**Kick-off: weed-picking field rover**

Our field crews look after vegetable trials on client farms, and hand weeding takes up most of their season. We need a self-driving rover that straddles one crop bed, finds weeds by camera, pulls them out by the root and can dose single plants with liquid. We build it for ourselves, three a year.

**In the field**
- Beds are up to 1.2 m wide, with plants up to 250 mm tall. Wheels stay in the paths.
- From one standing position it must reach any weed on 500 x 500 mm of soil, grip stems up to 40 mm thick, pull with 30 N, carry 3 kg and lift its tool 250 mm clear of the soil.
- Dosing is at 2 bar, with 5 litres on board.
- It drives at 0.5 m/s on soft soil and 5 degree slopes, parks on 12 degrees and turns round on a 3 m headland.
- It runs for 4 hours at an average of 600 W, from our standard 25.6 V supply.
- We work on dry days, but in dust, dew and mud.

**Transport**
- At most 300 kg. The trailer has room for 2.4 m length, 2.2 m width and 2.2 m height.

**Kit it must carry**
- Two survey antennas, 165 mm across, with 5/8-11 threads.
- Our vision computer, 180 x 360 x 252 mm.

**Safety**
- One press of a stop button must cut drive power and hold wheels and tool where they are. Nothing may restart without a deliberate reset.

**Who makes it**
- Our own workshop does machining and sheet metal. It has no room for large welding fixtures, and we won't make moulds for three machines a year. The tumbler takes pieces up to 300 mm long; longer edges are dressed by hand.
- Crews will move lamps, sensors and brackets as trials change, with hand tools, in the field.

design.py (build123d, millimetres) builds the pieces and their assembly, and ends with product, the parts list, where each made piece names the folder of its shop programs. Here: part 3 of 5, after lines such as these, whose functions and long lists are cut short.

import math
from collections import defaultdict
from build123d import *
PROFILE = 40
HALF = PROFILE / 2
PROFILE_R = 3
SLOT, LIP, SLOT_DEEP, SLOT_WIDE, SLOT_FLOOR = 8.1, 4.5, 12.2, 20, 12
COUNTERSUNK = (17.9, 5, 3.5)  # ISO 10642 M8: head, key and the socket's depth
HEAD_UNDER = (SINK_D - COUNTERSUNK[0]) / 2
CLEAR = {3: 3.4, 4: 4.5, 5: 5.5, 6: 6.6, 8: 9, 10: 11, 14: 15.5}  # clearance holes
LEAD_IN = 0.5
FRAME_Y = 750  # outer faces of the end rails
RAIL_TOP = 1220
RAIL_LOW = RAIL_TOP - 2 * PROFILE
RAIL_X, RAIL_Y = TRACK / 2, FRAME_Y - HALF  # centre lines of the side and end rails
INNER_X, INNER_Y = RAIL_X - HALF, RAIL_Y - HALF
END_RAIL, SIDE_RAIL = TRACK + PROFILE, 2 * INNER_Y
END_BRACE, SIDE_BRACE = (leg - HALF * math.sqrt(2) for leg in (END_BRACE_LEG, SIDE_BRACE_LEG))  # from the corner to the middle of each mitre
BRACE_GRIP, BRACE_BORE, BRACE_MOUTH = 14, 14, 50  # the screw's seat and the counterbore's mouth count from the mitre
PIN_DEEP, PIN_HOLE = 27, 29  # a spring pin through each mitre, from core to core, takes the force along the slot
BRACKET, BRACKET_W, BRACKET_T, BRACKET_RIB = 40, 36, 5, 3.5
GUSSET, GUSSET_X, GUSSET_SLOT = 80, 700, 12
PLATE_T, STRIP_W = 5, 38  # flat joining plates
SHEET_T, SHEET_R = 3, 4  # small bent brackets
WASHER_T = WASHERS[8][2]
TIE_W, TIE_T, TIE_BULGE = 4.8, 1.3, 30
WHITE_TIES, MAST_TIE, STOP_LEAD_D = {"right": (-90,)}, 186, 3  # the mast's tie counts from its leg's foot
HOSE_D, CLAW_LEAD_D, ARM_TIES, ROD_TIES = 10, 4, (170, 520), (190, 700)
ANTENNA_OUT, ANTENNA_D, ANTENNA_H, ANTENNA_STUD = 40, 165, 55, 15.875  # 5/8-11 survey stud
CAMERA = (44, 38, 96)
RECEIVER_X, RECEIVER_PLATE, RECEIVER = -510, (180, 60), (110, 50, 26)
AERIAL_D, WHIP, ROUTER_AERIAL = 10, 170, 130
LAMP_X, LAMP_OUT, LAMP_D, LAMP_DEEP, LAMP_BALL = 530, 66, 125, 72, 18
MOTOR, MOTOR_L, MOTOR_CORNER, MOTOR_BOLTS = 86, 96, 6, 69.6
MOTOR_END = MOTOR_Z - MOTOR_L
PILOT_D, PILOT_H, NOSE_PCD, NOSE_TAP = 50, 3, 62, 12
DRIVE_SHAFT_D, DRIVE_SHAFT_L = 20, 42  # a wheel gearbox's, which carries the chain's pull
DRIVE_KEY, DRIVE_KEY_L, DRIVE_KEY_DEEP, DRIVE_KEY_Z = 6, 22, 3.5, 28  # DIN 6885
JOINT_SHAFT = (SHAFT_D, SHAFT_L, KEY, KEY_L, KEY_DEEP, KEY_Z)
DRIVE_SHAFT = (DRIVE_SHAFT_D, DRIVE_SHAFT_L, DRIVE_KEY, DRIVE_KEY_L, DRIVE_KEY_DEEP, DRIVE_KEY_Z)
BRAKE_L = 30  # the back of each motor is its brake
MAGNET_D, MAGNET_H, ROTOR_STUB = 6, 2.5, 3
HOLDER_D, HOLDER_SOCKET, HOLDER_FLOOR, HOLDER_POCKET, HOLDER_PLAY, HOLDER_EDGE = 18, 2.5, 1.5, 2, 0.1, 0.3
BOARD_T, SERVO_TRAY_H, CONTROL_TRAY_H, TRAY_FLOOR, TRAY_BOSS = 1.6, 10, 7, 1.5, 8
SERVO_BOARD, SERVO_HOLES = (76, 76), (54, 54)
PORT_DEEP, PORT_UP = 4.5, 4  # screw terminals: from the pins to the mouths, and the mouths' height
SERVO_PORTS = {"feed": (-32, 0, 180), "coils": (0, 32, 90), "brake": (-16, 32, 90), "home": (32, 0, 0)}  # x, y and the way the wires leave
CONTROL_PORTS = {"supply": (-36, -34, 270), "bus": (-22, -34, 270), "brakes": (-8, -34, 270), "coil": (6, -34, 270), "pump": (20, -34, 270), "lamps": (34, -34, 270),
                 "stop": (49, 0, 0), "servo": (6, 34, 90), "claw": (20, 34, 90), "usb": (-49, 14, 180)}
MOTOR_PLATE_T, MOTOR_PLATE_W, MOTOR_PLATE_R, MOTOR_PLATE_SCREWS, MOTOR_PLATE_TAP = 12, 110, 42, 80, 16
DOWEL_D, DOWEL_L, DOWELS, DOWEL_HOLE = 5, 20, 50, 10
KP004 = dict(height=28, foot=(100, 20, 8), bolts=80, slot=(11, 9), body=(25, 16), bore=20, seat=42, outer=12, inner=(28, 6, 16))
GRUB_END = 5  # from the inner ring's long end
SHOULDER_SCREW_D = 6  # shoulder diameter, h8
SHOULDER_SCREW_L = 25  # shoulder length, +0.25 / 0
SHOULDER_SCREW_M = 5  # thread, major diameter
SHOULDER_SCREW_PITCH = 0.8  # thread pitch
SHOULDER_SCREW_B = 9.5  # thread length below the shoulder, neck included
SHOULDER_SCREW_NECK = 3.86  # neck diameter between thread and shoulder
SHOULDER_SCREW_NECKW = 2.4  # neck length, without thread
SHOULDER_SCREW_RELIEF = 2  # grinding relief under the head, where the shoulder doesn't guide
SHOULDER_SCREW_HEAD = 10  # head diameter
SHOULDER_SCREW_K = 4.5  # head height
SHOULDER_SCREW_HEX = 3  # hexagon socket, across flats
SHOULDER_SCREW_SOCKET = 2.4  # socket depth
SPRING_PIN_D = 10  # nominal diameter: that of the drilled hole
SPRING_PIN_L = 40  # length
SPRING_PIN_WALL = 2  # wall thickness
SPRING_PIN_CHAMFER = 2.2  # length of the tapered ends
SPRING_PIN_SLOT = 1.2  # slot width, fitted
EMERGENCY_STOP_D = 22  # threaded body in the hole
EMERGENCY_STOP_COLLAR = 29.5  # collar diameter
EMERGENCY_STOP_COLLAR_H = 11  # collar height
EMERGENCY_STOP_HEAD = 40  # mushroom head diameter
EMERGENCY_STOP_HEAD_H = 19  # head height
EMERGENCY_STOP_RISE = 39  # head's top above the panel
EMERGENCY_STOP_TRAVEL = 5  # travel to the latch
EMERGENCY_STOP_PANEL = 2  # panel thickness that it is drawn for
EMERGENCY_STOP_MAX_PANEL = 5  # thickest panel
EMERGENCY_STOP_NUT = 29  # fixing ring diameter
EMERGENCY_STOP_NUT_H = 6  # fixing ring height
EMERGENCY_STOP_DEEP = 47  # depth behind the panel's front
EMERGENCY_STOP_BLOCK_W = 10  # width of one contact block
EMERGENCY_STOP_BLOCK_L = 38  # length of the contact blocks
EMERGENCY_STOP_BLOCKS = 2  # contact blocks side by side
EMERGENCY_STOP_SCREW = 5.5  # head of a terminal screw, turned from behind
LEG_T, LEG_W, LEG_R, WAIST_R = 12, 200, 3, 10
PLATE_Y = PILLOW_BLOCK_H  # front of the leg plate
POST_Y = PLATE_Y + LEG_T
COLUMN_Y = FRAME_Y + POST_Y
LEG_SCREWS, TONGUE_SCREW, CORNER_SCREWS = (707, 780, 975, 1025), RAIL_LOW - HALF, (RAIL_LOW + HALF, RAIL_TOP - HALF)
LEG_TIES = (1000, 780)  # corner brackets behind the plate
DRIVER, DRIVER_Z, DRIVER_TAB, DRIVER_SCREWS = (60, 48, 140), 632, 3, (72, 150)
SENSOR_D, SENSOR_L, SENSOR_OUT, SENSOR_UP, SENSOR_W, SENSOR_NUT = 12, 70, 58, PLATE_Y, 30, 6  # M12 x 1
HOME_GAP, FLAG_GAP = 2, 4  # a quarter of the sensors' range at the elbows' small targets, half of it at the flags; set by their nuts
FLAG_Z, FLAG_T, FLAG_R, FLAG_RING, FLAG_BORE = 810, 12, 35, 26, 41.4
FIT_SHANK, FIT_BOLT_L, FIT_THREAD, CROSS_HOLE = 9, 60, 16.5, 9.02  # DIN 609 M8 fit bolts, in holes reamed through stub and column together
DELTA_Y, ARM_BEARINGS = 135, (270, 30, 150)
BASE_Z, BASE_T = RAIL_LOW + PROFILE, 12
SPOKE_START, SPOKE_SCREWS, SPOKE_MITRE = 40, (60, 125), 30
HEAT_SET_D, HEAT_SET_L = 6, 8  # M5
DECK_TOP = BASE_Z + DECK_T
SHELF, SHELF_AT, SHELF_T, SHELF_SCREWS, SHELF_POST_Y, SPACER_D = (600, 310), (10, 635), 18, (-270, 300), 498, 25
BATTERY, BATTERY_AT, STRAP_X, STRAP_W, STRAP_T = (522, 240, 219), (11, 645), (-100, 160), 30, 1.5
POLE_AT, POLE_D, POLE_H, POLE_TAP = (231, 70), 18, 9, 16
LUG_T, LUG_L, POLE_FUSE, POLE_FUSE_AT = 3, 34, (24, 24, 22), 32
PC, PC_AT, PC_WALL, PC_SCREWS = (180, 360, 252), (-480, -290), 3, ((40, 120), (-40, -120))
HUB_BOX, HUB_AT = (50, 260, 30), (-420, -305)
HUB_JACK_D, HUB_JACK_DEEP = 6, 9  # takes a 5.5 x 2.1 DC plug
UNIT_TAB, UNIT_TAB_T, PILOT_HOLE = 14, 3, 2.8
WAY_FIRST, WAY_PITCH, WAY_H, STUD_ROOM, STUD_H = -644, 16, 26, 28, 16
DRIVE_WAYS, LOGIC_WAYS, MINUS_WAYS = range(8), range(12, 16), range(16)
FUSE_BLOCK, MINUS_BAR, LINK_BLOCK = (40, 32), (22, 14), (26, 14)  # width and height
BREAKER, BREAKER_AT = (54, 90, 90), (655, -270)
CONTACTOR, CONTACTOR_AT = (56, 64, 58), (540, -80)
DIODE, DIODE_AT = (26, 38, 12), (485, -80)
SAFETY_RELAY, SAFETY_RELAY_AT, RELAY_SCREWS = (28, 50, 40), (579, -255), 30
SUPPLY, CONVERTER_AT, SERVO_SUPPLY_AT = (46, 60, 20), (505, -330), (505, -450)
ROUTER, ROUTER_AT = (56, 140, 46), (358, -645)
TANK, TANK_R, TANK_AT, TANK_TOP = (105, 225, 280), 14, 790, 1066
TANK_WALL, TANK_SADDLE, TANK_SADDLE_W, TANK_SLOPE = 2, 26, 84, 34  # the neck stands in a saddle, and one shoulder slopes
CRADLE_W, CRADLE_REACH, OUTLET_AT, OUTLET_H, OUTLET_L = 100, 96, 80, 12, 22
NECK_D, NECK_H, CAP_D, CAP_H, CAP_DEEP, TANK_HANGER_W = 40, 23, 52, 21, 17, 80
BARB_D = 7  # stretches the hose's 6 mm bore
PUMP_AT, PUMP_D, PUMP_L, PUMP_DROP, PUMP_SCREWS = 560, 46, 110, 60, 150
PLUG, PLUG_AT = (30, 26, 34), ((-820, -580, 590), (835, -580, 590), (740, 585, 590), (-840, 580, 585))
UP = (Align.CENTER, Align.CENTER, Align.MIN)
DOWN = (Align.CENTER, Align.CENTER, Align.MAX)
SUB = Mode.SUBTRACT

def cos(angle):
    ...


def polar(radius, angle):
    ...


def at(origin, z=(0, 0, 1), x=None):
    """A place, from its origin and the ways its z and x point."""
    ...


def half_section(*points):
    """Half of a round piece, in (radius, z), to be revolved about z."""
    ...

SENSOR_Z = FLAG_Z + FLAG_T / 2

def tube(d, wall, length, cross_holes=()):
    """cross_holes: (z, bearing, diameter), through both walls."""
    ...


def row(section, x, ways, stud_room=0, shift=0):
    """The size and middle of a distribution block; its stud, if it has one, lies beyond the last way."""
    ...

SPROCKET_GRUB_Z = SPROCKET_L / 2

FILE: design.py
# ======== Bought: frame fittings


def make_corner_bracket(size=BRACKET, slot=0):
    """Die-cast; one leg lies on z = 0 toward +x, the other on x = 0."""
    with BuildPart() as bracket:
        with BuildSketch(Plane.XZ):
            Polygon((0, 0), (size, 0), (size, BRACKET_T), (BRACKET_T, size), (0, size), align=None)
        extrude(amount=BRACKET_W / 2, both=True)
        with Locations((BRACKET_T, 0, BRACKET_T)):
            Box(size, BRACKET_W - 2 * BRACKET_RIB, size, align=(Align.MIN, Align.CENTER, Align.MIN), mode=SUB)
        for along in range(int(HALF), size, PROFILE):
            with Locations(at((along, 0, BRACKET_T)), at((BRACKET_T, 0, along), (1, 0, 0))):
                Hole(CLEAR[8] / 2, BRACKET_T)
        if slot:
            with BuildSketch(Plane.YZ), Locations((0, size / 2)), GridLocations(0, PROFILE, 1, size // PROFILE):
                SlotCenterToCenter(slot, CLEAR[8], 90)
            extrude(amount=BRACKET_T, mode=SUB)
    return bracket.part


def make_slot_nut(d):
    """Its shoulders bear under the lips at z = 0; the slot runs along x."""
    side = [(3.9, 1.2), (3.9, 0), (6.75, 0), (6.75, -4), (4.35, -6.4)]
    with BuildPart() as nut:
        with BuildSketch(Plane.YZ.offset(-8)):
            Polygon(*side, *[(-y, z) for y, z in side[::-1]], align=None)
        extrude(amount=22)
        with Locations((11, 0, LIP - SLOT_DEEP)):
            Cone(0.6, 1.75, 1.4, align=UP)  # the sprung ball
        Hole(d / 2)
    return nut.part


def band(corners, thick):
    """A strap drawn tight round the corners."""
    with BuildSketch() as inside:
        Polygon(*corners, align=None)
    with BuildSketch() as loop:
        add(inside.sketch)
        offset(amount=thick, kind=Kind.INTERSECTION)
        add(inside.sketch, mode=SUB)
    return loop.sketch


def profile_tie(corners, top):
    with BuildPart() as tie:
        extrude(band(corners, TIE_T), TIE_W / 2, both=True)
        with Locations((HALF / 2, top, 0)):
            Box(8, 5.6, 7.9, align=(Align.CENTER, Align.MIN, Align.CENTER))
    return tie.part


def make_rail_tie():
    """Round a rail and the cables on its inner side, +x."""
    low = DECK_TOP - RAIL_LOW - PROFILE + TIE_T + 0.2
    return profile_tie([(-HALF, -PROFILE), (HALF, -PROFILE), (HALF, low), (HALF + TIE_BULGE, low), (HALF + TIE_BULGE, PROFILE - 3), (HALF, PROFILE), (-HALF, PROFILE)], PROFILE)


def make_mast_tie():
    """Round a mast leg and the stop buttons' leads on its outer side, +x."""
    over = HALF + STOP_LEAD_D + 0.2
    return profile_tie([(-HALF, -HALF), (HALF, -HALF), (over, PROFILE_R - HALF), (over, -SLOT / 2), (HALF, HALF), (-HALF, HALF)], HALF)

def make_round_tie(d):
    """Round a tube on z and the hose or lead that lies on its -x side."""
    reach = (d + HOSE_D) / 2
    with BuildSketch() as inside:
        Circle(d / 2)
        with Locations((-reach, 0)):
            Circle(HOSE_D / 2 + 0.3)
        touch = math.degrees(math.acos((d - HOSE_D - 0.6) / 2 / reach))
        side = [polar(d / 2, 180 - touch), Vector(-reach, 0) + Vector(polar(HOSE_D / 2 + 0.3, 180 - touch))]
        Polygon(side[0], (side[1].X, side[1].Y), (side[1].X, -side[1].Y), (side[0][0], -side[0][1]), align=None)
    with BuildPart() as tie:
        with BuildSketch():
            add(inside.sketch)
            offset(amount=TIE_T)
            with Locations((d / 2 + TIE_T / 2, 0)):
                Rectangle(4, 6, align=(Align.MIN, Align.CENTER))
            add(inside.sketch, mode=SUB)
        extrude(amount=TIE_W / 2, both=True)
    return tie.part


def make_battery_strap():
    """In y, z of the frame: round the pack, the shelf and the rear rail."""
    front, back, top = BATTERY_AT[1] - BATTERY[1] / 2, BATTERY_AT[1] + BATTERY[1] / 2, RAIL_TOP + SHELF_T + BATTERY[2]
    near, far = SHELF_AT[1] - SHELF[1] / 2, SHELF_AT[1] + SHELF[1] / 2
    corners = [(INNER_Y, RAIL_LOW), (FRAME_Y, RAIL_LOW), (far, RAIL_TOP), (far, RAIL_TOP + SHELF_T), (back, top), (front, top), (near, RAIL_TOP + SHELF_T), (near, RAIL_TOP)]
    with BuildPart() as strap:
        extrude(band(corners, STRAP_T), STRAP_W / 2, both=True)
        with Locations((front + 30, top, 0)):
            Box(46, 14, STRAP_W + 6, align=(Align.CENTER, Align.MIN, Align.CENTER))  # cam buckle
    return strap.part


# ======== Bought: electrics


def make_battery():
    with BuildPart() as pack:
        Box(*BATTERY, align=UP)
        fillet(pack.edges().filter_by(Axis.Z), 10)
        with BuildSketch(Plane.XY.offset(BATTERY[2] - 30)):  # the lid's seam
            Rectangle(BATTERY[0] + 2, BATTERY[1] + 2)
            RectangleRounded(BATTERY[0] - 4, BATTERY[1] - 4, 8, mode=SUB)
        extrude(amount=2, mode=SUB)
        with Locations((POLE_AT[0], 0, BATTERY[2])), GridLocations(0, 2 * POLE_AT[1], 1, 2):
            Cylinder(POLE_D / 2, POLE_H, align=UP)
            with Locations((0, 0, POLE_H)):
                Hole(4, POLE_TAP)  # M8
    return pack.part


def make_cable_lug():
    with BuildPart() as lug:
        with BuildSketch():
            SlotCenterPoint((POLE_D / 4, 0), (0, 0), POLE_D)
        extrude(amount=LUG_T)
        with Locations(at((LUG_L, 0, 6), (1, 0, 0))):
            Cylinder(6, LUG_L - 14, align=DOWN)  # the barrel
        Hole(CLEAR[8] / 2)
    return lug.part


def make_pole_fuse():
    """Its tab lies on the pole; the fuse and the lead's lug are under a boot."""
    with BuildPart() as fuse:
        with BuildSketch():
            SlotCenterPoint((0, POLE_FUSE_AT / 2), (0, 0), POLE_D)
            Circle(CLEAR[8] / 2, mode=SUB)
        extrude(amount=LUG_T)
        with Locations((0, POLE_FUSE_AT)):
            Box(*POLE_FUSE, align=UP)
        fillet(fuse.edges().group_by(Axis.Z)[-1], 4)
    return fuse.part


PC_FOOT, PC_BAR, PC_BAR_Y, PC_GRILLE = 8, 18, 45, 13


def honeycomb(pitch, rings):
    """Points in hexagonal rings round the origin."""
    return [Vector(polar(ring * pitch, side)) + Vector(polar(k * pitch, side + 120)) for ring in rings for side in range(0, 360, 60) for k in range(ring)]


def make_computer_case():
    """A small tower with its +x side off."""
    w, d, h = PC
    with BuildPart() as case:
        with Locations((0, 0, PC_FOOT)):
            Box(w, d, h - PC_FOOT, align=UP)
        fillet(case.edges().filter_by(Axis.Z), 4)
        with Locations((PC_WALL, 0, PC_FOOT + PC_WALL)):
            Box(w, d - 4 * PC_WALL, h - PC_FOOT - 2 * PC_WALL, align=UP, mode=SUB)
        with BuildSketch(Plane.XZ.offset(d / 2)), Locations((0, h * 0.6)), GridLocations(0, 12, 1, 9):
            SlotOverall(w * 0.6, 5)  # vents
        extrude(amount=-2 * PC_WALL, mode=SUB)
        with BuildSketch(Plane.XZ.offset(-d / 2)):  # the back: the fan's grille and the card slots
            with Locations((20, h - 70)), Locations(*honeycomb(PC_GRILLE, range(2, 5))):
                RegularPolygon(PC_GRILLE / 2 - 1, 6, major_radius=False, rotation=30)
            with Locations((-62, h - 80)):
                Rectangle(30, 110)  # the board's sockets
            with Locations((10, 62)), GridLocations(0, 20, 1, 4):
                Rectangle(100, 12)
        extrude(amount=2 * PC_WALL, mode=SUB)
        with Locations((w / 2, PC_BAR_Y, PC_FOOT)):
            Box(PC_WALL, PC_BAR, h - PC_FOOT, align=(Align.MAX, Align.CENTER, Align.MIN))  # the stay across the open side
        with Locations(*PC_SCREWS, *[(-x, y) for x, y in PC_SCREWS]):
            Cylinder(14, PC_FOOT + 1, align=UP)
        with Locations(*[at((x, y, 0), (0, 0, -1)) for x, y in PC_SCREWS]):
            Hole(3, PC_FOOT + PC_WALL)  # M6
    return case.part


def make_computer_board():
    w, d, h = PC
    with BuildPart() as board:
        with Locations((PC_WALL - w / 2, 20, h / 2 + 10)):
            Box(6, 240, 200, align=(Align.MIN, Align.CENTER, Align.CENTER))
        with Locations((PC_WALL - w / 2, 40, 50)):
            Box(w - 30, 200, 30, align=(Align.MIN, Align.CENTER, Align.CENTER))  # graphics card
    return board.part


def make_computer_supply():
    w, d, h = PC
    with BuildPart() as supply:
        with Locations((10, 2 * PC_WALL - d / 2, PC_FOOT + PC_WALL)):
            Box(150, 100, 86, align=(Align.CENTER, Align.MIN, Align.MIN))
    return supply.part


def make_computer_cooler():
    w, d, h = PC
    with BuildPart() as cooler:
        with Locations(at((PC_WALL + 6 - w / 2, -30, h - 80), (1, 0, 0))):
            Cylinder(16, w - 30, align=UP)
            with PolarLocations(16, 8):
                Box(30, 2, w - 50, align=UP)
    return cooler.part


def make_usb_hub():
    with BuildPart() as hub:
        Box(*HUB_BOX, align=UP)
        fillet(hub.edges().filter_by(Axis.Z), 6)
        with Locations(at((HUB_BOX[0] / 2, 0, HUB_BOX[2] / 2), (1, 0, 0), (0, 1, 0))), GridLocations(30, 0, 7, 1):
            Box(13, 6, 16, mode=SUB)  # USB A
        with Locations(at((0, -HUB_BOX[1] / 2, HUB_BOX[2] / 2), (0, -1, 0))):
            Hole(HUB_JACK_D / 2, HUB_JACK_DEEP)
    return hub.part


def tabbed_box(size, corner=3):
    """A case on z = 0 with a screw tab at each end of y."""
    with BuildPart() as box:
        Box(*size, align=UP)
        fillet(box.edges().filter_by(Axis.Z), corner)
        with BuildSketch():
            RectangleRounded(24, size[1] + 2 * UNIT_TAB, 4)
            with GridLocations(0, size[1] + UNIT_TAB, 1, 2):
                Circle(CLEAR[4] / 2, mode=SUB)
        extrude(amount=UNIT_TAB_T)
    return box.part


def studded_row(section, ways):
    size = row(section, 0, ways, STUD_ROOM)[0]
    with BuildPart() as block:
        add(tabbed_box(size))
        with Locations((0, (size[1] - STUD_ROOM) / 2, size[2])):
            Cylinder(3, STUD_H, align=UP)  # the M6 stud that feeds all ways
    return block.part


def make_fuse_block(ways):
    w, h = FUSE_BLOCK
    with BuildPart() as block:
        add(studded_row(FUSE_BLOCK, ways))
        with Locations((-w / 2, -STUD_ROOM / 2, h)), GridLocations(0, WAY_PITCH, 1, len(ways)):
            Box(24, 12, 24, mode=SUB)  # each way's terminal
        with Locations((6, -STUD_ROOM / 2, h)), GridLocations(0, WAY_PITCH, 1, len(ways)):
            Box(19, 5, 11, align=UP)  # the blade fuses
    return block.part


def make_minus_bar():
    with BuildPart() as bar:
        add(studded_row(MINUS_BAR, MINUS_WAYS))
        with Locations((0, -STUD_ROOM / 2, MINUS_BAR[1])), GridLocations(0, WAY_PITCH, 1, len(MINUS_WAYS)):
            Cylinder(4, 2, align=UP)  # terminal screws
    return bar.part


def make_link_block():
    """Two bars side by side; a pair of wires lands in each way."""
    with BuildPart() as block:
        add(tabbed_box(row(LINK_BLOCK, 0, DRIVE_WAYS)[0]))
        with Locations((0, 0, LINK_BLOCK[1])), GridLocations(0, WAY_PITCH, 1, len(DRIVE_WAYS)):
            Box(20, 9, 6, mode=SUB)
    return block.part


def make_return_diode():
    with BuildPart() as diode:
        add(tabbed_box(DIODE))
        with Locations((0, 0, DIODE[2])), GridLocations(0, DIODE[1] / 2, 1, 2):
            Cylinder(4, 3, align=UP)  # terminal screws
    return diode.part


def make_safety_relay():
    with BuildPart() as relay:
        add(tabbed_box(SAFETY_RELAY))
        with Locations((0, 0, SAFETY_RELAY[2])), GridLocations(0, RELAY_SCREWS, 1, 2):
            Cylinder(4, 3, align=UP)  # terminal screws
    return relay.part


def make_main_breaker():
    w, d, h = BREAKER
    with BuildPart() as breaker:
        add(tabbed_box(BREAKER))
        with Locations((0, 0, h)):
            with GridLocations(0, d, 1, 2):
                Box(w, 30, 30, mode=SUB)
            Box(w - 14, 8, 16)  # the lever
    return breaker.part


def make_contactor():
    w, d, h = CONTACTOR
    with BuildPart() as contactor:
        add(tabbed_box(CONTACTOR, 12))
        with Locations((0, 0, h)), GridLocations(0, 32, 1, 2):
            Cylinder(4, 16, align=UP)  # M8 studs
    return contactor.part


def make_supply():
    with BuildPart() as box:
        add(tabbed_box(SUPPLY))
        with Locations((0, 0, SUPPLY[2])), GridLocations(8, 0, 4, 1):
            Box(4, SUPPLY[1], SUPPLY[2] / 2, mode=SUB)  # fins
    return box.part


def make_router():
    w, d, h = ROUTER
    with BuildPart() as router:
        add(tabbed_box(ROUTER))
        with Locations((w / 2, 0, h / 2)), GridLocations(0, 20, 1, 5):
            Box(20, 15, 13, mode=SUB)  # RJ45
    return router.part


def make_aerial(length):
    r = AERIAL_D / 2
    with BuildPart() as aerial:
        revolve(half_section((0, 0), (r, 0), (r, 28), (0.8 * r, 32), (0.5 * r, length - 2), (0.3 * r, length), (0, length)), Axis.Z)
    return aerial.part


def make_receiver():
    length, width, height = RECEIVER
    with BuildPart() as receiver:
        add(tabbed_box((width, length, height - 8)))
        with Locations((0, 0, height - 8)), GridLocations(0, length - 40, 1, 2):
            Cylinder(4, 8, align=UP)  # antenna sockets
    return receiver.part


def make_wheel_driver():
    """Its back lies on y = 0."""
    w, d, h = DRIVER
    with BuildPart() as driver:
        Box(w, d, h, align=(Align.CENTER, Align.MIN, Align.MIN))
        fillet(driver.edges().filter_by(Axis.Z).group_by(Axis.Y)[-1], 3)
        Box(30, DRIVER_TAB, DRIVER_SCREWS[1] + 9, align=(Align.CENTER, Align.MIN, Align.MIN))
        with Locations(*[at((0, d, z), (0, 1, 0)) for z in DRIVER_SCREWS]):
            CounterBoreHole(CLEAR[5] / 2, 5.5, d - DRIVER_TAB, d)
    return driver.part


def make_driver_terminals():
    w, d, h = DRIVER
    with BuildPart() as terminals:
        with Locations((w / 2 - 9, d, 12)):
            Box(12, 12, 62, align=(Align.CENTER, Align.MIN, Align.MIN))
        with Locations(at((w / 2 - 9, d + 12, 43), (0, 1, 0), (0, 0, 1))), GridLocations(5.08, 0, 11, 1):
            Hole(1.6, 5)
    return terminals.part


def make_motor_plug():
    with BuildPart() as plug:
        Box(*PLUG)
        chamfer(plug.edges(), 2)
        Box(PLUG[0] - 1, PLUG[1] + 6, 10)  # the latches
    return plug.part


def make_home_sensor():
    """Its sensing face is z = 0 and its lead leaves at +z."""
    with BuildPart() as sensor:
        revolve(half_section((0, 0), (5.2, 0), (5.2, 3), (SENSOR_D / 2, 3), (SENSOR_D / 2, SENSOR_L), (4, SENSOR_L), (3, SENSOR_L + 8), (0, SENSOR_L + 8)), Axis.Z)
    return sensor.part


def make_antenna():
    r = ANTENNA_D / 2
    with BuildPart() as antenna:
        with BuildSketch(Plane.XZ):
            with BuildLine():
                Polyline((0, ANTENNA_H), (0, 0), (18, 0), (20, 8), (46, 15), (58, 28), (r, 33), (r, 38), (r - 8, 41))
                ThreePointArc((r - 8, 41), (r / 2, ANTENNA_H - 4), (0, ANTENNA_H))
            make_face()
        revolve(axis=Axis.Z)
        with Locations(Rot(180, 0, 0)):
            Hole(ANTENNA_STUD / 2, 20)
    return antenna.part


def make_camera():
    """Its mounting boss ends on y = 0, round the origin; the lens looks down."""
    w, d, h = CAMERA
    with BuildPart() as camera:
        with Locations((0, -6, -16)):
            Box(w, d, h, align=(Align.CENTER, Align.MAX, Align.MIN))
        fillet(camera.edges().filter_by(Axis.Z), 5)
        with Locations(at((0, 0, 0), (0, 1, 0))):
            Cylinder(13, 6, align=DOWN)
            Hole(3, 10)  # M6
        with Locations((0, -6 - d / 2, -16)):
            Cylinder(15, 20, align=DOWN)
            with Locations((0, 0, -20)):
                Cone(12, 7, 4, align=UP, mode=SUB)
    return camera.part


LAMP_NECK, LED_PITCH = 14, 22


def make_lamp_housing():
    """Swivels about the ball at the origin and shines along +z."""
    r, rim = LAMP_D / 2, LAMP_NECK + LAMP_DEEP
    with BuildPart() as housing:
        with BuildSketch(Plane.XZ):
            with BuildLine():
                Polyline((r - 3, rim - 14), (r, rim - 14), (r, rim), (r - 6, rim), (r - 6, rim - 6), (0, rim - 6), (0, 6), (8, 6), (12, LAMP_NECK))
                ThreePointArc((12, LAMP_NECK), (0.74 * r, LAMP_NECK + 21), (r - 3, rim - 14))
            make_face()
        revolve(axis=Axis.Z)
        Sphere(LAMP_BALL / 2, mode=SUB)
    return housing.part


def make_lamp_lens():
    r, rim = LAMP_D / 2 - 6, LAMP_NECK + LAMP_DEEP
    with BuildPart() as lens:
        revolve(half_section((0, rim - 6), (r, rim - 6), (r, rim - 1), (r / 2, rim + 2), (0, rim + 3)), Axis.Z)
        with Locations((0, 0, rim - 2)), Locations((0, 0), *honeycomb(LED_PITCH, (1, 2))):
            Cone(2, 7, 5.5, align=UP, mode=SUB)  # a cup over each LED
    return lens.part


LAMP_SCREW = 22


def make_lamp_foot():
    with BuildPart() as foot:
        with BuildSketch():
            with Locations((LAMP_SCREW / 2, 0)):
                SlotCenterToCenter(LAMP_SCREW, 26)
            with Locations((LAMP_SCREW, 0)):
                Circle(CLEAR[8] / 2, mode=SUB)
        extrude(amount=PLATE_T)
        Cylinder(5, LAMP_OUT, align=UP)
        with Locations((0, 0, LAMP_OUT)):
            Sphere(LAMP_BALL / 2)
    return foot.part


def make_emergency_stop_body():
    with BuildPart() as body:
        Cylinder(EMERGENCY_STOP_COLLAR / 2, EMERGENCY_STOP_COLLAR_H, align=(Align.CENTER, Align.CENTER, Align.MIN))
        fillet(body.edges().group_by(Axis.Z)[-1], 1.2)
        Cylinder(EMERGENCY_STOP_D / 2, EMERGENCY_STOP_MAX_PANEL + EMERGENCY_STOP_NUT_H + 2, rotation=(180, 0, 0), align=(Align.CENTER, Align.CENTER, Align.MIN))
        with Locations((0, 0, EMERGENCY_STOP_COLLAR_H)):
            Cylinder(0.41 * EMERGENCY_STOP_D + 0.15, 2 * EMERGENCY_STOP_TRAVEL + 2, mode=Mode.SUBTRACT)  # the head's stem slides here
    return body.part


def make_emergency_stop_head():
    with BuildPart() as head:
        with Locations((0, 0, EMERGENCY_STOP_RISE - EMERGENCY_STOP_HEAD_H / 2)):
            Cylinder(EMERGENCY_STOP_HEAD / 2, EMERGENCY_STOP_HEAD_H)
        fillet(head.edges().group_by(Axis.Z)[-1], 0.5 * EMERGENCY_STOP_HEAD_H)
        fillet(head.edges().group_by(Axis.Z)[0], 1.5)
        with Locations((0, 0, EMERGENCY_STOP_COLLAR_H - 0.8)):
            Cylinder(0.41 * EMERGENCY_STOP_D, EMERGENCY_STOP_RISE - EMERGENCY_STOP_COLLAR_H - 2, align=(Align.CENTER, Align.CENTER, Align.MIN))
        with BuildSketch(Plane.XY.offset(EMERGENCY_STOP_RISE)):  # arrows that show the way to turn
            for a in (0, 120, 240):
                SlotArc(CenterArc((0, 0), 0.19 * EMERGENCY_STOP_HEAD, a, 60), 0.035 * EMERGENCY_STOP_HEAD)
                with Locations(Location((0.19 * EMERGENCY_STOP_HEAD * math.cos(math.radians(a)), 0.19 * EMERGENCY_STOP_HEAD * math.sin(math.radians(a)), 0), (0, 0, a + 30))):
                    RegularPolygon(0.07 * EMERGENCY_STOP_HEAD, 3)
        extrude(amount=-0.7, mode=Mode.SUBTRACT)
    return head.part


def make_emergency_stop_nut():
    with BuildPart() as nut:
        with Locations((0, 0, -EMERGENCY_STOP_PANEL - EMERGENCY_STOP_NUT_H / 2)):
            Cylinder(EMERGENCY_STOP_NUT / 2, EMERGENCY_STOP_NUT_H)
            with PolarLocations(EMERGENCY_STOP_NUT / 2, 12):
                Cylinder(0.05 * EMERGENCY_STOP_NUT, EMERGENCY_STOP_NUT_H, mode=Mode.SUBTRACT)
            Cylinder(EMERGENCY_STOP_D / 2, EMERGENCY_STOP_NUT_H, mode=Mode.SUBTRACT)
    return nut.part


def make_emergency_stop_contacts():
    top = -EMERGENCY_STOP_MAX_PANEL - EMERGENCY_STOP_NUT_H - 2
    with BuildPart() as contacts:
        with Locations((0, 0, top - 3)):
            Box(EMERGENCY_STOP_COLLAR, EMERGENCY_STOP_COLLAR, 6)  # coupling on the body's end
        fillet(contacts.edges().filter_by(Axis.Z), 2)
        with Locations((0, 0, (top - 6 - EMERGENCY_STOP_DEEP) / 2)):
            with GridLocations(EMERGENCY_STOP_BLOCK_W, 0, EMERGENCY_STOP_BLOCKS, 1):
                Box(EMERGENCY_STOP_BLOCK_W - 0.3, EMERGENCY_STOP_BLOCK_L, EMERGENCY_STOP_DEEP + top - 6)
        with GridLocations(EMERGENCY_STOP_BLOCK_W, EMERGENCY_STOP_BLOCK_L, EMERGENCY_STOP_BLOCKS, 2):
            with Locations((0, 0, 8 - EMERGENCY_STOP_DEEP)):
                Box(4.5, 12, 4.5, mode=Mode.SUBTRACT)  # the wire goes in at the block's end
        with GridLocations(EMERGENCY_STOP_BLOCK_W, EMERGENCY_STOP_BLOCK_L - 10, EMERGENCY_STOP_BLOCKS, 2):
            with Locations((0, 0, -EMERGENCY_STOP_DEEP)):
                Cylinder(EMERGENCY_STOP_SCREW / 2 + 0.5, 6, mode=Mode.SUBTRACT)
            with Locations((0, 0, 2.2 - EMERGENCY_STOP_DEEP)):
                Cylinder(EMERGENCY_STOP_SCREW / 2, 2.4)  # terminal screw, sunk
            with Locations((0, 0, 1 - EMERGENCY_STOP_DEEP)):
                Box(EMERGENCY_STOP_SCREW, 1, 1.6, mode=Mode.SUBTRACT)
    return contacts.part


def tank_shape(inset=0):
    with BuildPart() as shape:
        with Locations((0, 0, -inset)):
            Box(*[side - 2 * inset for side in TANK], align=DOWN)
        chamfer(shape.edges().group_by(Axis.Z)[-1].sort_by(Axis.Y)[0], TANK_SLOPE - inset / 2)
        fillet(shape.edges(), TANK_R - inset)
        Box(TANK[0], TANK_SADDLE_W + 2 * inset, TANK_SADDLE + inset, align=DOWN, mode=SUB)
        with Locations((0, 0, NECK_H)):
            Cylinder(NECK_D / 2 - 1.5 * inset, NECK_H + TANK_SADDLE + inset, align=DOWN)
    return shape.part


def make_tank():
    """Its top is z = 0; the hose leaves by an outlet of its own, toward -x."""
    with BuildPart() as tank:
        add(tank_shape())
        add(tank_shape(TANK_WALL), mode=SUB)
        with Locations((0, OUTLET_AT, 0)):
            Cylinder(7, OUTLET_H + 7, align=UP)
            Cylinder(4, TANK[2] - 8, align=DOWN)  # the dip tube
        with Locations(at((0, OUTLET_AT, OUTLET_H), (-1, 0, 0))):
            Cylinder(BARB_D / 2, OUTLET_L, align=UP)
            Cylinder(2, OUTLET_L, align=UP, mode=SUB)
        with Locations((0, OUTLET_AT, OUTLET_H + 3)):
            Cylinder(2.5, OUTLET_H + TANK[2] - 3, align=DOWN, mode=SUB)
    return tank.part


def make_tank_cap():
    with BuildPart() as cap:
        revolve(half_section((NECK_D / 2, 0), (CAP_D / 2, 0), (CAP_D / 2, CAP_H - 2), (CAP_D / 2 - 2, CAP_H), (0.5, CAP_H), (0.5, CAP_DEEP), (NECK_D / 2, CAP_DEEP)), Axis.Z)  # with a vent
    return cap.part


def make_pump():
    """Hangs under its foot, whose face is z = 0."""
    with BuildPart() as pump:
        with BuildSketch():
            RectangleRounded(PUMP_SCREWS + 24, 30, 6)
            with GridLocations(PUMP_SCREWS, 0, 2, 1):
                Circle(CLEAR[8] / 2, mode=SUB)
        extrude(amount=-SHEET_T)
        Box(50, 20, PUMP_DROP, align=DOWN)
        with Locations(at((0, 0, -PUMP_DROP), (1, 0, 0))):
            Cylinder(PUMP_D / 2, PUMP_L)
        with Locations(at((0, 0, -PUMP_DROP - 12), (1, 0, 0))):
            Cylinder(BARB_D / 2, PUMP_L + 30)  # hose barbs
    return pump.part


# ======== Bought: screws and nuts

BUTTON = {3: (5.7, 1.65, 2), 4: (7.6, 2.2, 2.5), 5: (9.5, 2.75, 3), 6: (10.5, 3.3, 4), 8: (14, 4.4, 5)}  # ISO 7380: head, height, key
CAP = {3: (5.5, 3, 2.5), 6: (10, 6, 5), 8: (13, 8, 6)}  # ISO 4762
HEXAGON = {6: (10, 4), 8: (13, 5.3), 14: (21, 8.8), ANTENNA_STUD: (24, 10)}  # across flats, height


def hexagon(across, z=0):
    with BuildSketch(Plane.XY.offset(z)) as shape:
        RegularPolygon(across / 2, 6, major_radius=False)
    return shape.sketch


def shank(d, length):
    return [(0, -length), (0.425 * d, -length), (d / 2, 0.075 * d - length), (d / 2, 0)]


def make_button_screw(d, length):
    head, height, key = BUTTON[d]
    with BuildPart() as screw:
        with BuildSketch(Plane.XZ):
            with BuildLine():
                Polyline((0.21 * head, height), (0, height), *shank(d, length), (head / 2, 0), (head / 2, 0.15 * height))
                RadiusArc((head / 2, 0.15 * height), (0.21 * head, height), -0.6 * head)
            make_face()
        revolve(axis=Axis.Z)
        extrude(hexagon(key, height), -0.6 * height, mode=SUB)
    return screw.part


def make_countersunk_screw(d, length):
    head, key, socket = COUNTERSUNK
    with BuildPart() as screw:
        revolve(half_section(*shank(d, length)[:-1], (d / 2, (d - head) / 2), (head / 2, 0), (0, 0)), Axis.Z)
        extrude(hexagon(key), -socket, mode=SUB)
    return screw.part


def make_cap_screw(d, length):
    head, height, key = CAP[d]
    with BuildPart() as screw:
        revolve(half_section(*shank(d, length), (head / 2, 0), (head / 2, 0.9 * height), (0.45 * head, height), (0, height)), Axis.Z)
        extrude(hexagon(key, height), -0.55 * height, mode=SUB)
    return screw.part


def make_hex_bolt(d, length):
    across, height = HEXAGON[d]
    with BuildPart() as bolt:
        revolve(half_section(*shank(d, length), (0, 0)), Axis.Z)
        extrude(hexagon(across), height)
    return bolt.part


def make_fit_bolt():
    across, height = HEXAGON[8]
    plain = FIT_THREAD - FIT_BOLT_L
    with BuildPart() as bolt:
        revolve(half_section(*shank(8, FIT_BOLT_L)[:-1], (4, plain), (FIT_SHANK / 2, plain + LEAD_IN), (FIT_SHANK / 2, 0), (0, 0)), Axis.Z)
        extrude(hexagon(across), height)
    return bolt.part


def make_set_screw(d, length):
    with BuildPart() as screw:
        revolve(half_section(*shank(d, length), (0, 0)), Axis.Z)
        extrude(hexagon(d / 2), -0.35 * d, mode=SUB)
    return screw.part


def make_tapping_screw(d, length):
    head, height = 1.9 * d, 0.8 * d
    with BuildPart() as screw:
        revolve(half_section((0, -length), (0.1 * d, -length), (d / 2, 0.8 * d - length), (d / 2, 0), (head / 2, 0), (head / 2, 0.6 * height), (0.34 * head, height), (0, height)), Axis.Z)
        with Locations((0, 0, height)), PolarLocations(0, 2, 0, 180):
            Box(d, 0.2 * d, height, mode=SUB)
    return screw.part


def make_shoulder_screw_screw():
    down = (Align.CENTER, Align.CENTER, Align.MAX)
    with BuildPart() as screw:
        with Locations((0, 0, SHOULDER_SCREW_L + SHOULDER_SCREW_K)):
            Cylinder(SHOULDER_SCREW_HEAD / 2, SHOULDER_SCREW_K, align=down)
        chamfer(screw.edges().group_by(Axis.Z)[-1], 0.04 * SHOULDER_SCREW_HEAD)
        with BuildSketch(Plane.XY.offset(SHOULDER_SCREW_L + SHOULDER_SCREW_K)):
            RegularPolygon(SHOULDER_SCREW_HEX / 2, 6, major_radius=False)
        extrude(amount=-SHOULDER_SCREW_SOCKET, mode=Mode.SUBTRACT)
        with Locations((0, 0, SHOULDER_SCREW_L)):
            Cylinder(0.47 * SHOULDER_SCREW_D, SHOULDER_SCREW_RELIEF, align=down)
        with Locations((0, 0, SHOULDER_SCREW_L - SHOULDER_SCREW_RELIEF)):
            Cylinder(SHOULDER_SCREW_D / 2, SHOULDER_SCREW_L - SHOULDER_SCREW_RELIEF, align=down)  # the ground shoulder
        chamfer(screw.edges().group_by(Axis.Z)[0], 0.03 * SHOULDER_SCREW_D)
        Cylinder(SHOULDER_SCREW_NECK / 2, SHOULDER_SCREW_NECKW, align=down)
        with Locations((0, 0, -SHOULDER_SCREW_NECKW)):
            Cylinder(SHOULDER_SCREW_M / 2, SHOULDER_SCREW_B - SHOULDER_SCREW_NECKW, align=down)  # the thread, at its major diameter
        chamfer(screw.edges().group_by(Axis.Z)[0], 0.6 * SHOULDER_SCREW_PITCH)
    return screw.part


def make_heat_set_insert():
    with BuildPart() as insert:
        Cylinder(HEAT_SET_D / 2, HEAT_SET_L, align=DOWN)
        Hole(2.5)  # M5
    return insert.part


def make_dowel():
    with BuildPart() as dowel:
        Cylinder(DOWEL_D / 2, DOWEL_L, align=UP)
        chamfer(dowel.edges().filter_by(GeomType.CIRCLE), LEAD_IN)
    return dowel.part


def make_spring_pin():
    """One end lies on z = 0; it runs down -z with its slot toward +x."""
    with BuildPart() as pin:
        Cylinder(SPRING_PIN_D / 2, SPRING_PIN_L, align=DOWN)
        chamfer(pin.edges().filter_by(GeomType.CIRCLE), SPRING_PIN_CHAMFER, SPRING_PIN_WALL / 2)
        Hole(SPRING_PIN_D / 2 - SPRING_PIN_WALL)
        Box(SPRING_PIN_D, SPRING_PIN_SLOT, SPRING_PIN_L, align=(Align.MIN, Align.CENTER, Align.MAX), mode=SUB)
    return pin.part


def make_washer(outside, bore, thick):
    return tube(outside, (outside - bore) / 2, thick)


def make_lock_nut(d, across, height, top):
    """ISO 7040, with its nylon ring."""
    with BuildPart() as nut:
        add(make_nut(d, across, height))
        Cylinder(0.46 * across, top, align=UP)
        Hole(d / 2)
    return nut.part


def make_nut(d, across, height, flange=0):
    with BuildPart() as nut:
        extrude(hexagon(across), height)
        if flange:
            revolve(half_section((0, 0), (flange / 2, 0), (flange / 2, 0.15 * d), (across / 2, 0.35 * d), (0, 0.35 * d)), Axis.Z)
        Hole(d / 2)
    return nut.part


# ======== Putting it together

X, Y, Z = Vector(1, 0, 0), Vector(0, 1, 0), Vector(0, 0, 1)
PLACES, BODIES, SLOT_NUTS = defaultdict(list), defaultdict(list, frame=[]), defaultdict(list)
JOINS, JOINTS, LOOPS, COUPLES, DRIVES, CABLES = [], [], [], [], [], []


def point(place, *p):
    return (place * Pos(*p)).position


def way(place, direction=Z):
    return point(place, *direction) - place.position


def put(name, place, body="frame"):
    PLACES[name].append(place)
    BODIES[body].append(copy := f"{name}-{len(PLACES[name])}")
    return copy


def place_of(copy):
    name, _, number = copy.rpartition("-")
    return PLACES[name][int(number) - 1]


def copies(name, piece):
    return [place * piece for place in PLACES[name]]


def fit(steps, what, side=None, travel=60, **more):
    """One step of the assembly: what comes in, and from which side."""
    what = [what] if isinstance(what, str) else list(what)
    steps.append({"put": what, **({"from": list(Vector(side).normalized()), "travel": travel} if side is not None else {}), **more})
    return what[0]


def group(steps, name, inner, side=None, travel=60, **more):
    steps.append({"group": name, "steps": inner})
    fit(steps, "@" + name, side, travel, **more)


def fasten(steps, name, places, body="frame", travel=None):
    """Screws or nuts that go in side by side, each along its own z."""
    places = [places] if isinstance(places, Location) else places
    length = name.rpartition("x")[2]
    return fit(steps, [put(name, place, body) for place in places], way(places[0]), travel or (int(length) if length.isdigit() else 20) + 10)


SLOT_SCREWS = {SHEET_T: "Button screw M8x14", 2 * SHEET_T: "Button screw M8x16", PLATE_T: "Button screw M8x16", BASE_T: "Button screw M8x22", BRACE_GRIP: "Cap screw M8x25"}


def slot_screws(steps, seats, out, grip, screw=None, nut="Slot nut M8", travel=None, looks=None):
    """Screws through a part of thickness grip into slot nuts; seats: (profile, point on its face). looks: the way of each nut's long end, if not toward the profile's middle."""
    for host, seat in seats:
        start = place_of(host)
        along = way(start) * (1 if (Vector(seat) - start.position).dot(way(start)) < 150 else -1)
        SLOT_NUTS[host].append(put(nut, at(Vector(seat) - out * LIP, out, along if looks is None else looks)))
    fasten(steps, screw or SLOT_SCREWS[grip], [at(Vector(seat) + out * grip, out) for host, seat in seats], travel=travel)


def wood_screws(steps, seats, grip, screw):
    """Down through a deck, with washers."""
    fit(steps, [put("Washer M8", Pos(Vector(seat) + Z * grip)) for host, seat in seats], Z, 20)
    slot_screws(steps, seats, Z, grip + WASHER_T, screw)


def with_slot_nuts(steps):
    """Every profile gets its nuts, slid in from one end, before it goes into the frame."""
    done = []
    for step in steps:
        host = step.get("put", [""])[0]
        if host in SLOT_NUTS:
            inner = [{"put": [host]}, {"put": SLOT_NUTS[host], "from": list(-way(place_of(host))), "travel": round(max((place_of(n).position - place_of(host).position).length for n in SLOT_NUTS[host])) + 60}]
            done += [{"group": host + " with nuts", "steps": inner}, {**step, "put": [f"@{host} with nuts"]}]
        else:
            done.append(step)
    return done


def strip(steps, middle, along, out, hosts):
    """A joining strip; hosts: the profile under each of its three holes, or None."""
    fit(steps, put("Joining strip", at(middle, out, along)), out)
    slot_screws(steps, [(host, Vector(middle) + along * PROFILE * k) for k, host in zip((-1, 0, 1), hosts) if host], out, PLATE_T)


def corner_bracket(steps, corner, first, second, hosts):
    """Its legs run along first and second, on the two hosts; None leaves that leg to another screw."""
    fit(steps, put("Corner bracket", at(corner, second, first)), first + second)
    for host, along, out in zip(hosts, (first, second), (second, first)):
        if host:
            slot_screws(steps, [(host, Vector(corner) + along * HALF)], out, BRACKET_T)


def hinge(name, on, centre, axis, limits=None):
    JOINTS.append({"name": name, "type": "hinge", "on": on, "moves": name, "at": list(centre), "axis": list(axis), **({"range": limits} if limits else {})})


def lead(d, finish, *route, bend=None):
    """A cable along straight runs with corners of radius bend; a point is on the frame, or (body, point)."""
    route = [(p[0], Vector(p[1])) if isinstance(p, tuple) and isinstance(p[0], str) else ("frame", Vector(p)) for p in route]
    runs = [b[1] - a[1] for a, b in zip(route, route[1:])]
    wanted = [0, *[(bend or 4 * d) * math.tan(math.radians(a.get_angle(b)) / 2) + 1 for a, b in zip(runs, runs[1:])], 0]
    room = [min(1, (run.length - 1) / max(a + b, 1)) for run, a, b in zip(runs, wanted, wanted[1:])]
    through = [[*route[0], runs[0]]]
    for k, (body, corner) in enumerate(route[1:-1], 1):
        cut, before, after = wanted[k] * min(room[k - 1], room[k]), runs[k - 1].normalized(), runs[k].normalized()
        through += [[body, corner - before * cut, before], [body, corner + after * cut, after]]
    through.append([*route[-1], runs[-1]])
    CABLES.append({"d": d, "finish": finish, "through": [[body, [round(v, 2) for v in p], [round(v, 3) for v in run.normalized()]] for body, p, run in through]})


BLACK, RED, WHITE, BLUE, GREY, HOSE = "black rubber", "red plastic", "white plastic", "blue plastic", "grey plastic", "#e4e6e2 plastic"


def gearmotor(kind, place, key_way, fixed, output, joint):
    """A geared stepper with its key, and its servo board or encoder; gives its steps and its board's place."""
    steps, rotor_body, shaft = [], joint + " rotor", at(place.position, way(place), key_way)
    d, _, key, key_l, key_deep, key_z = DRIVE_SHAFT if kind == "Wheel" else JOINT_SHAFT
    stator, rotor = put(kind + " motor stator", place, fixed), put(kind + " motor rotor", place, rotor_body)
    carrier = put(kind + " gearbox output", shaft, output)
    case = ["gearbox flanges", "gearbox ring", *{"Joint": ["motor brake"], "Wheel": ["motor brake", "motor encoder"]}[kind]]
    fit(steps, [stator, rotor, carrier, *[put(f"{kind} {part}", place, fixed) for part in case]])
    fit(steps, put(f"Key {key}x{key_l}", shaft * at((d / 2 - key_deep, 0, key_z), X, Z), output), key_way, 30)
    back = place * at((0, 0, MOTOR_END), -Z, -X)
    board = back * Pos(0, 0, SERVO_TRAY_H)
    if kind != "Wheel":
        holder = fit(steps, put("Magnet holder", back * Pos(0, 0, ROTOR_STUB - HOLDER_SOCKET), rotor_body), way(back), 20)
        magnet = fit(steps, put("Encoder magnet", back * Pos(0, 0, ROTOR_STUB + HOLDER_FLOOR), rotor_body), way(back), 20)
        JOINS.extend([[holder, rotor, "glue"], [magnet, holder, "glue"]])
        fit(steps, put("Servo board tray", back), way(back), 20)
        fit(steps, put("Servo board", board), way(back), 20)
        fasten(steps, "Button screw M3x16", [board * Pos(a * SERVO_HOLES[0] / 2, b * SERVO_HOLES[1] / 2, BOARD_T) for a in (-1, 1) for b in (-1, 1)])
        for name, size, finish, z in (("coils", 4, BLUE, -BRAKE_L - 12), ("brake", 3, WHITE, -12)):
            x, y, _ = SERVO_PORTS[name]
            lead(size, finish, point(back, x, MOTOR / 2, z), point(back, x, MOTOR / 2 + 20, z), port(board, name, MOTOR / 2 + 20 - y - PORT_DEEP), port(board, name))
    hinge(rotor_body, fixed, place.position, way(place))
    return steps, board, [stator, rotor], [rotor, carrier]

def port(board, name, out=0):
    """The mouth of a board's terminal, or a point so far in front of it."""
    x, y, bearing = {**SERVO_PORTS, **CONTROL_PORTS}[name]
    return point(board * Pos(x, y, BOARD_T + PORT_UP) * Rot(0, 0, bearing), PORT_DEEP + out, 0, 0)


def nose_screws(steps, place, body):
    fasten(steps, "Button screw M6x22", [place * Pos(*polar(NOSE_PCD / 2, a), MOTOR_PLATE_T) for a in range(45, 360, 90)], body)


def sprocket(steps, place, body):
    copy = fit(steps, put("Sprocket", place, body), -way(place))
    fasten(steps, "Set screw M6x6", place * at((DRIVE_SHAFT_D / 2 - DRIVE_KEY_DEEP + DRIVE_KEY + 6, 0, SPROCKET_GRUB_Z), X), body)
    return copy


def axle_bearing(steps, place, fixed, turning, side, travel):
    """place: the housing's; the inner ring's long end looks along its -y."""
    ring = at(point(place, 0, 0, KP004["height"]), way(place, -Y), -Z)
    fit(steps, [put("Axle bearing", place, fixed), put("Axle bearing outer ring", place, fixed), put("Axle bearing inner ring", ring, turning)], side, travel)
    fasten(steps, "Set screw M6x6", ring * at((KP004["bore"] / 2 + 6, 0, KP004["inner"][2] - GRUB_END), X), turning)


def home_sensor(steps, host, place, face, looks, under=0, screw=None):
    """A sensor on its bracket; its face lies at x = face and looks along looks times x. under: what lies between bracket and host."""
    fit(steps, put("Sensor bracket", place), way(place))
    slot_screws(steps, [(host, point(place, SENSOR_OUT, 0, -under))], way(place), SHEET_T + under, screw)
    sensor, inner = place * at((face, 0, SENSOR_UP), -X * looks), []
    nuts = [place * at((0, 0, SENSOR_UP), -X), place * at((SHEET_T, 0, SENSOR_UP), X)][::looks]
    name = fit(inner, put("Home sensor", sensor))
    fasten(inner, "Sensor nut", nuts[0], travel=SENSOR_L + 20)
    group(steps, name + " with nut", inner, way(sensor), SENSOR_L + 20)
    fasten(steps, "Sensor nut", nuts[1], travel=abs(face) + 4)
    return point(sensor, 0, 0, SENSOR_L + 8), way(sensor)


CORNERS = ((-1, -1), (1, -1), (1, 1), (-1, 1))


def leg_frame(sx, sy):
    return Pos(sx * RAIL_X, sy * COLUMN_Y, 0) * Rot(0, 0, 0 if sy < 0 else 180)


def build_frame(steps):
    middle, rails = RAIL_LOW + PROFILE, {}
    rails["front"] = fit(steps, put("End rail", at((END_RAIL / 2, -RAIL_Y, middle), -X, -Y)))
    for side, name in ((-1, "left"), (1, "right")):
        rails[name] = fit(steps, put("Side rail", at((side * RAIL_X, -INNER_Y, middle), Y, -X)), Y)
    rails["rear"] = fit(steps, put("End rail", at((-END_RAIL / 2, RAIL_Y, middle), X, Y)), Y)
    for corner in CORNERS:  # the corner screws pass through the leg plate and the end rail into the side rail's cores
        leg = leg_frame(*corner)
        fit(steps, put("Leg plate", leg * at((0, POST_Y, 0), -Y, X)), way(leg, -Y))
        fasten(steps, "Countersunk screw M8x70", [leg * at((0, PLATE_Y + HEAD_UNDER, z), -Y) for z in CORNER_SCREWS])
    centre = Vector(0, DELTA_Y, RAIL_LOW + HALF)
    for bearing, host in zip(ARM_BEARINGS, ("right", "rear", "left")):  # a spoke follows each arm by 60 degrees
        out = Vector(*polar(1, bearing + 60))
        across = Z.cross(out) * (1 if host == "left" else -1)
        rails[host + " spoke"] = fit(steps, put("Rear spoke" if host == "rear" else "Side spoke", at(centre + out * SPOKE_START, out, across)), -Z)
        crossing = RAIL_Y - DELTA_Y if host == "rear" else RAIL_X / cos(SPOKE_MITRE)
        strip(steps, centre + out * (crossing - PROFILE) - Z * HALF, out, -Z, [rails[host + " spoke"]] * 2 + [rails[host]])
    for side in (-1, 1):
        fit(steps, put("Gusset", at((side * GUSSET_X, -RAIL_Y, RAIL_TOP), Z, X * side)), Z)
        slot_screws(steps, [(rails["front"], (side * (GUSSET_X + along), -RAIL_Y, RAIL_TOP)) for along in (HALF, HALF + PROFILE)], Z, BRACKET_T)
    return rails


def build_post(steps, rails, leg, sx, sy):
    """The post behind its leg plate, with its braces and the wheel driver."""
    end_rail, side_rail, outer = rails["front" if sy < 0 else "rear"], rails["left" if sx < 0 else "right"], -sx * sy
    top, front = Vector(sx * RAIL_X, sy * RAIL_Y, RAIL_LOW), Y * sy
    post = fit(steps, put("Leg post", at(top, -Z, X * sy)), -front)
    slot_screws(steps, [(post, point(leg, 0, POST_Y, TONGUE_SCREW))], front, LEG_T - HEAD_UNDER, "Countersunk screw M8x22")
    slot_screws(steps, [(post, point(leg, 0, POST_Y, z)) for z in LEG_SCREWS], front, LEG_T)
    corner_bracket(steps, top - front * HALF, -front, -Z, (side_rail, post))
    for tie in LEG_TIES:
        corner_bracket(steps, point(leg, outer * HALF, POST_Y, tie), X * sx, -front, (None, post))
        fasten(steps, "Button screw M8x30", leg * at((outer * PROFILE, PLATE_Y, tie), -Y))
        fasten(steps, "Flange nut M8", leg * at((outer * PROFILE, POST_Y + BRACKET_T, tie), Y), travel=50)
    for name, reach, rail, inward in (("Knee brace", END_BRACE, end_rail, -X * sx), ("Side brace", SIDE_BRACE, side_rail, -front)):
        corner = top + inward * HALF
        brace = fit(steps, put(name, at(corner - Z * reach, inward + Z, Z - inward)), inward - Z)
        for host, along, out in ((post, -Z, inward), (rail, inward, -Z)):
            slot_screws(steps, [(host, corner + along * (reach - BRACE_GRIP))], out, BRACE_GRIP, travel=80, looks=-along)
            pin = fit(steps, put("Spring pin 10x40", at(corner + along * reach + out * (SPRING_PIN_L - PIN_DEEP), out, along)), out, 80)
            JOINS.extend([[pin, host, "press"], [pin, brace, "press"]])
    driver = leg * Pos(0, POST_Y + PROFILE, DRIVER_Z)
    fit(steps, [put("Wheel driver", driver), put("Driver terminals", driver)], -front)
    slot_screws(steps, [(post, point(driver, 0, 0, z)) for z in DRIVER_SCREWS], -front, DRIVER_TAB, "Button screw M5x12", "Slot nut M5", 70)
    sensor = home_sensor(steps, post, leg * at((-outer * SENSOR_OUT, PLATE_Y, SENSOR_Z), -Y, X * outer), SENSOR_OUT - FLAG_R - FLAG_GAP, 1, LEG_T, "Button screw M8x25")
    return driver, sensor
